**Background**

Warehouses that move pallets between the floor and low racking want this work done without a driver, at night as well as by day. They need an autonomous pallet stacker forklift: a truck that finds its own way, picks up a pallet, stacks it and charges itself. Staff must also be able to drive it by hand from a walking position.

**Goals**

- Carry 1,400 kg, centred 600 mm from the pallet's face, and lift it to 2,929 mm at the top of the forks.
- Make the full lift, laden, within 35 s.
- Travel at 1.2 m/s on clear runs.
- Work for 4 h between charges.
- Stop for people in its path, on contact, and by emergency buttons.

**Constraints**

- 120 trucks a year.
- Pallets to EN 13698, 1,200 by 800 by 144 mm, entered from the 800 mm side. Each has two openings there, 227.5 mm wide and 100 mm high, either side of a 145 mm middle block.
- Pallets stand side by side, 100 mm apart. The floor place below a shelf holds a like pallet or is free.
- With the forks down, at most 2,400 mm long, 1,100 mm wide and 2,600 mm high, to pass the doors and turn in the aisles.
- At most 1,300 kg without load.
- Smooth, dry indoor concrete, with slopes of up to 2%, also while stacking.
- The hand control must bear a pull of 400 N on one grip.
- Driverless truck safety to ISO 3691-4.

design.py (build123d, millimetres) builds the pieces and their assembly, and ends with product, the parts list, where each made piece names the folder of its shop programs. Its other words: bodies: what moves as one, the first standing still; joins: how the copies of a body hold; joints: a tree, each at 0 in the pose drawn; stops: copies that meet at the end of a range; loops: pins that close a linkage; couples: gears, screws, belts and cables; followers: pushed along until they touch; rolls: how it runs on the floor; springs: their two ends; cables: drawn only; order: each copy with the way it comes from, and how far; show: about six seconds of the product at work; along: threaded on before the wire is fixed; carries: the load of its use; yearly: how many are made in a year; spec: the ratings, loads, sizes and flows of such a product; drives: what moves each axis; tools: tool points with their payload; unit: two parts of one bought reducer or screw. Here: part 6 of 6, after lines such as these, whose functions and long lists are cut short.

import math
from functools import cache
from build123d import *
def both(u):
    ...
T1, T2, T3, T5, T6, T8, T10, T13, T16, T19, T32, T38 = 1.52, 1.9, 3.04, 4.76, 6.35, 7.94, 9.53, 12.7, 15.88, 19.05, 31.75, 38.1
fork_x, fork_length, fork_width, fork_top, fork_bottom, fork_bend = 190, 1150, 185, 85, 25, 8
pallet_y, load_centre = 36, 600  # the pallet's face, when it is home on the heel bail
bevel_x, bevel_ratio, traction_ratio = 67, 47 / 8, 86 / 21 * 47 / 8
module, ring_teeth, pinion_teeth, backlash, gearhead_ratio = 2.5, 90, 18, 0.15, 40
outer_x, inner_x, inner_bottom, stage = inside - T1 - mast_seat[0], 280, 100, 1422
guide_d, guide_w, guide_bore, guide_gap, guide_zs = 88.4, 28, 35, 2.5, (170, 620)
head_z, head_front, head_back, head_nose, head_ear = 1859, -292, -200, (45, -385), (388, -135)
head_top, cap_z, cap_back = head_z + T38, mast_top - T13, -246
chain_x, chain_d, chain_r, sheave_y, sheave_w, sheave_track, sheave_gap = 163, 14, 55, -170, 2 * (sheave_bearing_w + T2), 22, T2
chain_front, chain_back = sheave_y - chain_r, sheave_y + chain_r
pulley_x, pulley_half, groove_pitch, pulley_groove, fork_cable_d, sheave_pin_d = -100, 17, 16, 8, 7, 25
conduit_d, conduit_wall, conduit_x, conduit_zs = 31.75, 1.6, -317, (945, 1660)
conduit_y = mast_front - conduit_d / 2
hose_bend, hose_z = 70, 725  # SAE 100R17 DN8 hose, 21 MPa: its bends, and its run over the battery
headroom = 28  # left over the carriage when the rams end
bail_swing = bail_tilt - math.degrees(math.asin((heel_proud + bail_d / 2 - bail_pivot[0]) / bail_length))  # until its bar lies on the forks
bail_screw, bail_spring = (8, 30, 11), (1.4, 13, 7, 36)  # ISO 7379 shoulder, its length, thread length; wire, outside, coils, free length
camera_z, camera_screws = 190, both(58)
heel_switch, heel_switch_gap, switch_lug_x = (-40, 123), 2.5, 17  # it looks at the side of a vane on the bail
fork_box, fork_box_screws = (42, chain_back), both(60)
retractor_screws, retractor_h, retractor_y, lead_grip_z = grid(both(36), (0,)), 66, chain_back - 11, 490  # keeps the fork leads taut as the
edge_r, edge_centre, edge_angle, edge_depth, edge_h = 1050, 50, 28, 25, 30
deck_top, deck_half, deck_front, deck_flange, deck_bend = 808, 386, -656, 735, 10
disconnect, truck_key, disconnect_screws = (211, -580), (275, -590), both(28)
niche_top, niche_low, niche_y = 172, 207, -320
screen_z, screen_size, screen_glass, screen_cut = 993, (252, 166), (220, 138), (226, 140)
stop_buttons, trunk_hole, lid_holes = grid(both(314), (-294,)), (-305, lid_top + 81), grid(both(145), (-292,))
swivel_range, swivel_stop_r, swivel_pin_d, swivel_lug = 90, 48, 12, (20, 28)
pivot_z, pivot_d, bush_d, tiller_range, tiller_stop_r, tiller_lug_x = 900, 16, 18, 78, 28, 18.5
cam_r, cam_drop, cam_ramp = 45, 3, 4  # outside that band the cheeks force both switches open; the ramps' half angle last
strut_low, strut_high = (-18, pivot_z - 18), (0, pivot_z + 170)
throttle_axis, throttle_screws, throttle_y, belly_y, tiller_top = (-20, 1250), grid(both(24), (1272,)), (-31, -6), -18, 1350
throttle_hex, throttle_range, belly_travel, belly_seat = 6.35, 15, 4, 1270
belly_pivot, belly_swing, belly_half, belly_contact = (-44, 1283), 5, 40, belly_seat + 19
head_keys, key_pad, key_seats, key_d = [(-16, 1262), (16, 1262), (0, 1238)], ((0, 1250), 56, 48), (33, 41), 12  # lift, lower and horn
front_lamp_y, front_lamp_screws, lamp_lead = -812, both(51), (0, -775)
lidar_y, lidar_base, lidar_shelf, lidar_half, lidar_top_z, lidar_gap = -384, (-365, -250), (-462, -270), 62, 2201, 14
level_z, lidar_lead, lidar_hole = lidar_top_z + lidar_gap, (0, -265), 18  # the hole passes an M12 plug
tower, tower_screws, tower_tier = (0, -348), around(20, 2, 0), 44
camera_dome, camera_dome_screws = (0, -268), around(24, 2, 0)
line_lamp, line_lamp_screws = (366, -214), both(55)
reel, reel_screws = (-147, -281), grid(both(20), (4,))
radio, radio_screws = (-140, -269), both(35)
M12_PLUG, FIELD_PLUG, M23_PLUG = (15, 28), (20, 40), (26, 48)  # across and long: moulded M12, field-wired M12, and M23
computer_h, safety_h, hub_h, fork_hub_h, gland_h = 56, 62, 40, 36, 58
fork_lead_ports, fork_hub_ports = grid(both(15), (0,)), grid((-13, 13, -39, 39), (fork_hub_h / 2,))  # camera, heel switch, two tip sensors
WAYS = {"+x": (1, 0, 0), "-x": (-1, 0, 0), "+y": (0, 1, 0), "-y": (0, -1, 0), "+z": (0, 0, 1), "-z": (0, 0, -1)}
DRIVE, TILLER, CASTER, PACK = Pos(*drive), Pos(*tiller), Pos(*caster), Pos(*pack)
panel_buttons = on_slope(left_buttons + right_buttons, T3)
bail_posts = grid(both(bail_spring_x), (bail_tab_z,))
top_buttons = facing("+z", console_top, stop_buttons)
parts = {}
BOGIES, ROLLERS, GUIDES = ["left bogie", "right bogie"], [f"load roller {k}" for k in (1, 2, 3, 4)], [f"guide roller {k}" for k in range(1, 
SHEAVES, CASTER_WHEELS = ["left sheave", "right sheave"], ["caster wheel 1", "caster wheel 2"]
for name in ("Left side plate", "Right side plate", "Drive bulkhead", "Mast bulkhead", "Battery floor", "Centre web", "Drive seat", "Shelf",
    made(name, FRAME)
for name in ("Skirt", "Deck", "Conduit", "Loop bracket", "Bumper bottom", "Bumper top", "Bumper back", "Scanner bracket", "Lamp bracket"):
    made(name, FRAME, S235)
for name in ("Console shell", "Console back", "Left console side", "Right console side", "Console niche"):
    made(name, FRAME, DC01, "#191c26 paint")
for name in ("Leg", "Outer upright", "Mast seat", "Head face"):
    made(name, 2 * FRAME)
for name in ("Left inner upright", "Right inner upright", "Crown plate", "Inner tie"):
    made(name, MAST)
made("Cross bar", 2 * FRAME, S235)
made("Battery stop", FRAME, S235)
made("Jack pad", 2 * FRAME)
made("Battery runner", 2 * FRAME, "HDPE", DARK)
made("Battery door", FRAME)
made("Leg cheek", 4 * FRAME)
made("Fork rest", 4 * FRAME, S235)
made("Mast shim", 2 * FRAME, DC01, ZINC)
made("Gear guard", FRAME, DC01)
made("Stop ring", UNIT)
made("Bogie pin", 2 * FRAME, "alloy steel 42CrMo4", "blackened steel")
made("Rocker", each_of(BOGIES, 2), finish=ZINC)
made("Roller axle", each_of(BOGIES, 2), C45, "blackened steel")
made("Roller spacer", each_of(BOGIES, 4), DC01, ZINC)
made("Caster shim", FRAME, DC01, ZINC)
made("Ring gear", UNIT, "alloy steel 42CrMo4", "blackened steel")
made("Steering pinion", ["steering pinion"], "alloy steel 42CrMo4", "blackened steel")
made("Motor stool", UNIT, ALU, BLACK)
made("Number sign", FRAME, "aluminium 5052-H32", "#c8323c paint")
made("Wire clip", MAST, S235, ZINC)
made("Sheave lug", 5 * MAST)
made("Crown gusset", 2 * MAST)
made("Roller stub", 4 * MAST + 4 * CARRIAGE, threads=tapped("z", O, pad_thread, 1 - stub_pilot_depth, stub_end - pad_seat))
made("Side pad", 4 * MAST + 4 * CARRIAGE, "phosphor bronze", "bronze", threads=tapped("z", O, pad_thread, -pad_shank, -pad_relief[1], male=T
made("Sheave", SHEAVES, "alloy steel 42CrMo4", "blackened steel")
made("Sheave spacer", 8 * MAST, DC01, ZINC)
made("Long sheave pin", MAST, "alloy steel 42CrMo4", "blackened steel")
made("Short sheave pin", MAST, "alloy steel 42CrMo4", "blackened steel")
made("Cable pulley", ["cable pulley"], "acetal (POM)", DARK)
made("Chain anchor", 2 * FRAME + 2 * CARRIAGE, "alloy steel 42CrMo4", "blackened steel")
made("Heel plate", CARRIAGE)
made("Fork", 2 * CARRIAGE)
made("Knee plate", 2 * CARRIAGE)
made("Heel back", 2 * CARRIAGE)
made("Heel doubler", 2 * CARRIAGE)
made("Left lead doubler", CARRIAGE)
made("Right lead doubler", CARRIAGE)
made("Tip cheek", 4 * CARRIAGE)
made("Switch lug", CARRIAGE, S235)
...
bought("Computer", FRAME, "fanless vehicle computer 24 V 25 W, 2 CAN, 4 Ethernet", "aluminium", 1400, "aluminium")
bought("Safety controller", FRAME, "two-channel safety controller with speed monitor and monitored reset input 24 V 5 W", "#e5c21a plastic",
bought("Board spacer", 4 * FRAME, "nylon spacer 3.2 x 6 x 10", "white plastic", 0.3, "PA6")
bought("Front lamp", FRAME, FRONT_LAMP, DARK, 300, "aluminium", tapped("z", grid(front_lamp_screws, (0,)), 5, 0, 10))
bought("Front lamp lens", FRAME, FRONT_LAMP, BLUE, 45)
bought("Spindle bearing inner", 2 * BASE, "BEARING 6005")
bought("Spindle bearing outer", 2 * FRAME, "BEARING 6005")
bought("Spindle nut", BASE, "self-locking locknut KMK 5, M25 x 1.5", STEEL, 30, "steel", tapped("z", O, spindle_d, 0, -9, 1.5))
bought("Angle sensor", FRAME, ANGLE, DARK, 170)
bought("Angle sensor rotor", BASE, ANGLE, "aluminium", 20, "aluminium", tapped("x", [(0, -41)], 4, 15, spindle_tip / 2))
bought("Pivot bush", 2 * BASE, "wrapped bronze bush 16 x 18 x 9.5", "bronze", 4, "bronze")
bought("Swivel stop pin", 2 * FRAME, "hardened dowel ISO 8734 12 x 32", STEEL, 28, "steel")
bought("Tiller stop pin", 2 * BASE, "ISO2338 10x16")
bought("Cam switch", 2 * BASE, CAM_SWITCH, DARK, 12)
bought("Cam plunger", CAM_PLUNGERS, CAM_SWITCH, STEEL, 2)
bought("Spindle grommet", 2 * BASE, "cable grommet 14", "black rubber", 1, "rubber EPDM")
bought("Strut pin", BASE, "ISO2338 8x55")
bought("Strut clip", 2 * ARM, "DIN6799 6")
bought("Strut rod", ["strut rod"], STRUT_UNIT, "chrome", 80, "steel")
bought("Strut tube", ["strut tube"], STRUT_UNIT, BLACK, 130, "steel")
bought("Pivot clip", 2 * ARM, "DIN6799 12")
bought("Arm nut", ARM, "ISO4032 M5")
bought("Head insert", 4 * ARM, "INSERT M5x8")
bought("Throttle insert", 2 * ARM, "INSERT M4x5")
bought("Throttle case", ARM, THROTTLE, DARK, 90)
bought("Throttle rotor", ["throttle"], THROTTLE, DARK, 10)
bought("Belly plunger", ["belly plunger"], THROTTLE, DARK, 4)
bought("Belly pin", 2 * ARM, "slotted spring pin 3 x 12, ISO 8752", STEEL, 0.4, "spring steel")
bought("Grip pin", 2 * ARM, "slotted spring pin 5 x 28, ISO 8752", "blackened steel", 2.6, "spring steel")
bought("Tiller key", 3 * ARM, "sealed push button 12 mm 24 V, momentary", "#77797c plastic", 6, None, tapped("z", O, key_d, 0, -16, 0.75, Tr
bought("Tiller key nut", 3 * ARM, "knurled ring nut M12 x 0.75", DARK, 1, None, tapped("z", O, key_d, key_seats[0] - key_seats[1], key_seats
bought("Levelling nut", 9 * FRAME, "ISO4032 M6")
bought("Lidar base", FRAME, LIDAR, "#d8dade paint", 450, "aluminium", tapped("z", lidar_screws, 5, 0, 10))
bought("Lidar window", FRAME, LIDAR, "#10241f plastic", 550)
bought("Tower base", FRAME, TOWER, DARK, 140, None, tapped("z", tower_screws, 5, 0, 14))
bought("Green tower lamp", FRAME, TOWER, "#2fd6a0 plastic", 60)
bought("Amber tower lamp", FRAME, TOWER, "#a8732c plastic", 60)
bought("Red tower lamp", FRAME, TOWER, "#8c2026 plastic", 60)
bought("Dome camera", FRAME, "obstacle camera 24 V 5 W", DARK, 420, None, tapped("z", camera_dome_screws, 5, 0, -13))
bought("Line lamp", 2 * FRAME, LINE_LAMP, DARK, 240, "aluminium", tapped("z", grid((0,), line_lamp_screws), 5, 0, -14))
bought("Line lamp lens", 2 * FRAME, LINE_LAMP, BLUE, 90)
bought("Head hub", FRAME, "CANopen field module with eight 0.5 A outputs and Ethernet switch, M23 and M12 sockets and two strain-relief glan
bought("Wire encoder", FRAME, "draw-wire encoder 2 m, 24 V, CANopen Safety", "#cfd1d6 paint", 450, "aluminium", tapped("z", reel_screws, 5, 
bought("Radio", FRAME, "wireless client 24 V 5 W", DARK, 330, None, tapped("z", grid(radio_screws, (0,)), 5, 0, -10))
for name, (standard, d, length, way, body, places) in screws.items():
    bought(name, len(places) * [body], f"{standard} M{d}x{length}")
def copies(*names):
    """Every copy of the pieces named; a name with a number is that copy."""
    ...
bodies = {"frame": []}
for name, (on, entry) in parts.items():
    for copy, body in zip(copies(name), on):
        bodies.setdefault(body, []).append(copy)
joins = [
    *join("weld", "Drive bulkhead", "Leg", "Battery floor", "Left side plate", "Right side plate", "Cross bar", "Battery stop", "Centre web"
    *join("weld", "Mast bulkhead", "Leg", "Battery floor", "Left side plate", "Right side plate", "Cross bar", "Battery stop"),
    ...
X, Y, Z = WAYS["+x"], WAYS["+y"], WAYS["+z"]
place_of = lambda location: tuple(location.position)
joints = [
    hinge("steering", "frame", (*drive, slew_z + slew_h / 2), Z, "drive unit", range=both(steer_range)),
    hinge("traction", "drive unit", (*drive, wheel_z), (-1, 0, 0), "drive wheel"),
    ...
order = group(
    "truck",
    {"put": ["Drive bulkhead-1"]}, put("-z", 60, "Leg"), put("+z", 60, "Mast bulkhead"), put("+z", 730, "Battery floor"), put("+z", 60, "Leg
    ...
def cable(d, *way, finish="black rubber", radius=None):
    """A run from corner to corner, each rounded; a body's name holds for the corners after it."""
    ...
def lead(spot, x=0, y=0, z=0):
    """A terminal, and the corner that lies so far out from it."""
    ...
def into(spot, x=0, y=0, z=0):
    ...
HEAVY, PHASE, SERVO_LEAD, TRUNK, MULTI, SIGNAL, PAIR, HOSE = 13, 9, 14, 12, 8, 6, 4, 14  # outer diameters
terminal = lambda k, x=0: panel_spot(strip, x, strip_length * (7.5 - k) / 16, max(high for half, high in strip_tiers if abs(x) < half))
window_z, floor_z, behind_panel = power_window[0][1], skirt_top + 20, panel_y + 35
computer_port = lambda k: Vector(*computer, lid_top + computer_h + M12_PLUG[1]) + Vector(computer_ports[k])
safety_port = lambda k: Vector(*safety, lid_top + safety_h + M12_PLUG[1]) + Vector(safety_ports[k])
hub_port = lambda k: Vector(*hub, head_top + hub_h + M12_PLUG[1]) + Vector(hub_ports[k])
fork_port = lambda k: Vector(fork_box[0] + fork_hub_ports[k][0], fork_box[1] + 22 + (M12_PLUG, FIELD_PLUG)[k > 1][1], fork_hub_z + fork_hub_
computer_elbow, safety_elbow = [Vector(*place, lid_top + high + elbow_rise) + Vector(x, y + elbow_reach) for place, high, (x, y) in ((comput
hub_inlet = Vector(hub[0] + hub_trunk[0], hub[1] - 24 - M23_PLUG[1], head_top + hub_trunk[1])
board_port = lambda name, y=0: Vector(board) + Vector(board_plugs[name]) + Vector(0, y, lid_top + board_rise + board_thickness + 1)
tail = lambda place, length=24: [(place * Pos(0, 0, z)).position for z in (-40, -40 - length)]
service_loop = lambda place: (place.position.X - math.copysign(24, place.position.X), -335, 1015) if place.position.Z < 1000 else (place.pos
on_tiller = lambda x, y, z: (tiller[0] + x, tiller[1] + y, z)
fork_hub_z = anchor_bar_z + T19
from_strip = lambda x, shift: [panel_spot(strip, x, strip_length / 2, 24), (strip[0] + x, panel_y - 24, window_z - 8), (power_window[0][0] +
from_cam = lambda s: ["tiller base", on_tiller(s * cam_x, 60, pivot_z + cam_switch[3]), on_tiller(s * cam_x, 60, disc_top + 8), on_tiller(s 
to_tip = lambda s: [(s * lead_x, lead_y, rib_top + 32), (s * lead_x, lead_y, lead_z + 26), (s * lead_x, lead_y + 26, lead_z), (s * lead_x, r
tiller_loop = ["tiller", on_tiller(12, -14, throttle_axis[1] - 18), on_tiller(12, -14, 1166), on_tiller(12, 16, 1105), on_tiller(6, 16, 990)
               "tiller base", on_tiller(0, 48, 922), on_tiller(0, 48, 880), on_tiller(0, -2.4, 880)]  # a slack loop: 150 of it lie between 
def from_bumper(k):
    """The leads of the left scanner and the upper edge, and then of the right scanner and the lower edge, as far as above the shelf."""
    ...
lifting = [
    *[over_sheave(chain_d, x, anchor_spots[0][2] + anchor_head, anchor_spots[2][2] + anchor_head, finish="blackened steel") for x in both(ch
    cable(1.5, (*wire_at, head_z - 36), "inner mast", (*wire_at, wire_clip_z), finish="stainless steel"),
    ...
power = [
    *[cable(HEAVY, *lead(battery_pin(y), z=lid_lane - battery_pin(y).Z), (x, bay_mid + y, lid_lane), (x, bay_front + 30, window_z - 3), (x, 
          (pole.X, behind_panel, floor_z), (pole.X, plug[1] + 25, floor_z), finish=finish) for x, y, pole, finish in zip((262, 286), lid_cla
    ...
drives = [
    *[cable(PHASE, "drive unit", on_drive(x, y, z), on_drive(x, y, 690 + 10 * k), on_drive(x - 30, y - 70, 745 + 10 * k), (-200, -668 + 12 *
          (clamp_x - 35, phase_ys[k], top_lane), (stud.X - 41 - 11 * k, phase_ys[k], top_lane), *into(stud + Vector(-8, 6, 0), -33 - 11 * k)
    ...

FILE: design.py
bumper = [
    cable(SIGNAL, *from_bumper(0), (257, -744, 429), (308, -699, 545), *into(terminal(12), y=-16)),
    cable(PAIR, *from_bumper(1), (267, -748, 433), (310, -709, 547), *into(terminal(10), y=-13)),
    cable(SIGNAL, *from_bumper(2), (288, -720, 437), (323, -711, 540), *into(terminal(8), y=-15)),
    cable(PAIR, *from_bumper(3), (273, -753, 435), (305, -726, 540), *into(terminal(6), y=-21)),
]
tiller_leads = [
    cable(SIGNAL, *tiller_loop, "frame", on_tiller(0, -2.4, 670), (70, -671, 689), (153, -652, 711), (275, -682, 695), *into(terminal(2), y=-25)),
    cable(3, *from_cam(-1), (81, -668, 706), (147, -656, 727), (264, -659, 702), *into(terminal(1, -26), y=-13)),
    cable(3, *from_cam(1), (81, -673, 706), (147, -665, 724), (268, -657, 726), *into(terminal(3, -26), y=-19)),
    cable(SIGNAL, *lead(on_tiller(25, 25, 730), 40, 20), (151, -647, 719), (276, -691, 700), *into(terminal(4), y=-28)),
    cable(PAIR, (0, front_lamp_y + 13, 835), (*lamp_lead, 835), (*lamp_lead, 775), (120, -698, 757), (296, -656, 721), *into(terminal(2, 26), y=-20)),
    cable(PAIR, *lead((*truck_key, deck_top - 40), z=-24), (311, -630, 700), *into(terminal(0, 26), y=-29)),
    *[cable(3, "tiller", on_tiller(x, key_seats[1] - 22, z), on_tiller(x, y, z), on_tiller(lane, y, 1200), on_tiller(lane, -22, 1200), on_tiller(lane, -22, throttle_axis[1] - 18)) for
          (x, z), y, lane in zip(head_keys, (2, 2, 8), (-16, -8, 0))],  # two cores each
]
console = [
    cable(MULTI, *from_strip(25, 15), (lid_holes[1][0] + 8, lid_holes[1][1] - 6, window_z + 12), (lid_holes[1][0] + 8, lid_holes[1][1] - 6, 833), (199, -330, 854), *into(board_port("trunk"), z=26)),
    cable(TRUNK, *from_strip(0, -10), (lid_holes[1][0] - 6, lid_holes[1][1] + 6, window_z + 12), (lid_holes[1][0] - 6, lid_holes[1][1] + 6, 869), (219, -324, 892), *into(safety_elbow, y=47)),
    cable(MULTI, *from_strip(-25, -35), (*lid_holes[0], hose_z + 25), (*lid_holes[0], 914), *into(computer_port(0), z=35)),
    cable(SIGNAL, *lead(board_port("computer"), z=19), (151, -281, 867), (-164, -292, 921), *into(computer_port(1), z=23)),
    cable(SIGNAL, *lead(board_port("safety"), z=104), *into(safety_port(0), z=22)),
    cable(SIGNAL, (-screen_cut[0] / 2 + 1, niche_y + 20, screen_z - 40), (-194, niche_y + 20, screen_z - 40), *into(computer_port(2), z=33)),
    cable(PAIR, *tail(panel_buttons[0]), service_loop(panel_buttons[0]), *into(computer_port(5), z=16)),
    cable(PAIR, *tail(panel_buttons[1]), service_loop(panel_buttons[1]), *into(computer_port(4), z=6)),
    cable(PAIR, *tail(panel_buttons[3]), service_loop(panel_buttons[3]), *into(computer_port(3), z=27)),
    cable(PAIR, *tail(panel_buttons[2]), (-206, -276, 965), (-145, -272, 928), (167, -272, 932), (232, -433, 921), *into(safety_port(4), z=14)),  # the reset button
    cable(PAIR, *tail(panel_buttons[4]), service_loop(panel_buttons[4]), (246, -406, 938), *into(safety_port(3), z=25)),
    *[cable(PAIR, *tail(place), service_loop(place), *into(board_port("switches", y), z=60)) for place, y in zip(panel_buttons[5:], (2.5, -2.5))],
    cable(SIGNAL, *tail(top_buttons[0], 48), (-147, -277, 932), (220, -277, 941), (266, -399, 923), *into(safety_port(1), z=21)),
    cable(SIGNAL, *tail(top_buttons[1], 51), (308, -428, 932), *into(safety_port(2), z=17)),
]
mast_head = [
    cable(TRUNK, *lead(computer_elbow, y=50), (conduit_x, conduit_y, trunk_hole[1]), (conduit_x, conduit_y, conduit_zs[1] + 25), (conduit_x + 8, -258, conduit_zs[1] + 75), (-160, -324, 1795),
          (hub_inlet.X, -351, 1844), *into(hub_inlet, y=-36)),
    *[cable(fork_cable_d, "carriage", *[(u, chain_back, z) for u, z in
          ((pulley_x + x, lead_grip_z), (pulley_x + x, 388 + x), (-29 - x, 388 + x), (-29 - x, 488 + x), (fork_box[0] + port, 488 + x),
          (fork_box[0] + port, fork_hub_z + fork_hub_h + FIELD_PLUG[1]))]) for x, (port, _) in zip(both(groove_pitch / 2), fork_lead_ports)],  # the slack that the retractor gives out as the chains wear
    cable(1.5, "carriage", (pulley_x, retractor_y, fork_hub_z + retractor_h), (pulley_x, retractor_y, lead_grip_z + 15), finish="stainless steel"),
    cable(SIGNAL, *lead((0, lidar_y + 64, level_z + T5 + 12), y=lidar_lead[1] - lidar_y - 64), (*lidar_lead, 2066), *into(hub_port(0), z=10)),
    cable(SIGNAL, *lead((radio[0] + 18, radio[1], cap_z - 66), z=-13), (-88, -234, 2003), *into(hub_port(1), z=13)),
    cable(SIGNAL, *lead((*camera_dome, head_z), z=122), *into(hub_port(2), z=30)),
    cable(PAIR, *lead((*reel, head_z), z=102), *into(hub_port(3), z=22)),
    cable(SIGNAL, *lead(hub_port(4), z=35), (-15, -272, 1985), (-15, -304, 1943), (tower[0] - 15, tower[1] + 26, head_top + 22)),
    cable(PAIR, *lead(hub_port(5), z=19), (-67, -244, 1981), (-205, -254, 1940), (-309, -231, 1924), *into((-line_lamp[0], line_lamp[1], head_z), z=T38 + 18)),
    cable(PAIR, *lead(hub_port(6), z=22), (36, -241, 1979), (97, -249, 1955), (310, -233, 1925), *into((line_lamp[0], line_lamp[1], head_z), z=T38 + 18)),
]

forks = [
    cable(SIGNAL, "carriage", *lead(fork_port(0), y=37), (14, -57, 241), *into((0, -T13 - 34, camera_z), y=-38)),
    cable(PAIR, "carriage", *lead(fork_port(1), y=17), (68, -43, 199), *into((T5 / 2 + heel_switch_gap + 54, *heel_switch), x=19)),
    cable(PAIR, "carriage", *lead(fork_port(2), y=21), (-39, -27, 345), *to_tip(-1)),
    cable(PAIR, "carriage", *lead(fork_port(3), y=17), (76, -29, 342), *to_tip(1)),
]
cables = lifting + power + drives + bumper + tiller_leads + console + mast_head + forks


def lifted(height):
    """The inner mast at a height, with the sheaves and guide rollers turned to match."""
    return {"lift": height, **{name: math.degrees(height / chain_r) for name in (*SHEAVES, "cable pulley")}, **{name: (-1) ** k * math.degrees(2 * height / guide_d) for k, name in enumerate(GUIDES)}}


product = {
    "name": "Autonomous pallet stacker",
    "yearly": 120,
    "pieces": {name: entry for name, (on, entry) in parts.items()},
    "bodies": bodies,
    "joins": joins,
    "joints": joints,
    "stops": [
        {"joint": "lift", "at": 0, "between": ["Ram rod-1", "Ram barrel-1"]}, {"joint": "lift", "at": stage, "between": ["Ram rod-1", "Ram barrel-1"]},
        {"joint": "forks", "at": 0, "between": ["Fork-1", "Fork rest-1"]}, {"joint": "forks", "at": stage + headroom, "between": ["Carriage cheek-1", "Crown plate-1"]},
        *[{"joint": "tiller swivel", "at": angle, "between": ["Swivel lug-1", stop]} for angle, stop in zip(both(swivel_range), copies("Swivel stop pin"))],
        *[{"joint": "tiller", "at": angle, "between": ["Tiller cheek-1", "Tiller stop pin-1"]} for angle in (0, tiller_range)],
        *[{"joint": "throttle", "at": angle, "between": ["Throttle rotor-1", "Throttle case-1"]} for angle in both(throttle_range)],
        *[{"joint": "belly plunger", "at": travel, "between": ["Belly plunger-1", "Throttle case-1"]} for travel in (-belly_travel, 0)],
        *[{"joint": name, "at": travel, "between": [f"Cam plunger-{k}", f"Cam switch-{k}"]} for k, name in enumerate(CAM_PLUNGERS, 1) for travel in (-cam_drop - 1, 1)],
        *[{"joint": "belly button", "at": angle, "between": ["Belly button-1", "Head back-1"]} for angle in (-belly_swing, 0)],
        {"joint": "heel bail", "at": 0, "between": ["Bail tab-1", "Heel plate-1"]}, {"joint": "heel bail", "at": -bail_swing, "between": ["Heel bail-1", "Fork rib-2"]},
    ],
    "loops": [{"between": ["strut tube", "tiller"], "at": place_of(TILLER * Pos(0, *strut_high)), "axis": X}],
    "followers": [{"joint": "belly plunger", "between": ["Belly plunger-1", "Belly button-1"], "toward": 1},
                  *[{"joint": name, "between": [f"Cam plunger-{k}", f"Tiller cheek-{k}"], "toward": -1} for k, name in enumerate(CAM_PLUNGERS, 1)]],
    "springs": [{"copy": copy, "from": ["heel bail", (x, -T13 - T6, z)], "to": ["carriage", (x, -T13 - bail_screw[1], z)]} for copy, (x, z) in zip(copies("Bail spring"), bail_posts)],
    "couples": [
        {"follows": "steering pinion", "drive": "steering", "ratio": -ring_teeth / pinion_teeth, "between": ["Steering pinion-1", "Ring gear-1"]},
        {"follows": "steering rotor", "drive": "steering pinion", "ratio": gearhead_ratio, "between": ["Servo rotor-1", "Gearhead carrier-1"], "unit": True},
        {"follows": "bevel shaft", "drive": "traction", "ratio": bevel_ratio, "between": ["Bevel shaft-1", "Wheel shaft-1"], "unit": True},
        {"follows": "traction rotor", "drive": "bevel shaft", "ratio": -traction_ratio / bevel_ratio, "between": ["Motor pinion-1", "Bevel shaft-1"], "unit": True},
        {"follows": "forks", "drive": "lift", "ratio": 1, "cable": True},  # by the two leaf chains
    ],
    "drives": [
        {"joint": "traction", "by": ["Traction stator-1", "Traction rotor-1"], "rated": 160, "peak": 375, "speed": 554, "brake": True},  # 7.1 N m through 24.06:1 at 94%
        {"joint": "steering", "by": ["Servo stator-1", "Servo rotor-1"], "rated": 430, "peak": 720, "speed": 90},  # 2.39 N m through 200:1 at 90%
        {"joint": "lift", "by": ["Ram barrel-1", "Ram rod-1"], "rated": 35000, "peak": 40000, "speed": 50, "brake": True},  # both rams at 140 and 160 bar; the brake is the pack's check valve
    ],
    "tools": [{"on": "Fork-1", "at": [0, pallet_y + load_centre, fork_top], "payload_kg": 1400}],
    "rolls": {"along": Y, "driven_by": "traction", "wheels": [["traction", "Drive tyre-1"], *zip(ROLLERS, copies("Roller tyre")), *zip(CASTER_WHEELS, copies("Caster wheel"))]},
    "cables": cables,
    "order": order,
    "carries": [{"on": copies("Fork"), "newtons": 13700}],
    "spec": {"size": [2 * edge_r * math.sin(math.radians(edge_angle)), 2150, 2298], "grams": 1155000, "volts": 24,
             "loads": [{"on": "Grip-2", "newtons": 400, "way": WAYS["-y"]}]},
    "show": [
        {"move": {"steering": 60, "tiller swivel": 30, "tiller": 60}, "seconds": 1},
        {"move": {"steering": 0, "tiller swivel": 0, "tiller": 0}, "seconds": 1},
        {"move": {"traction": 360}, "seconds": 1.5},
        {"move": lifted(stage), "seconds": 2.5},
        {"move": lifted(80), "seconds": 1.5},
        {"move": {"traction": 0}, "seconds": 1.5},
    ],
}
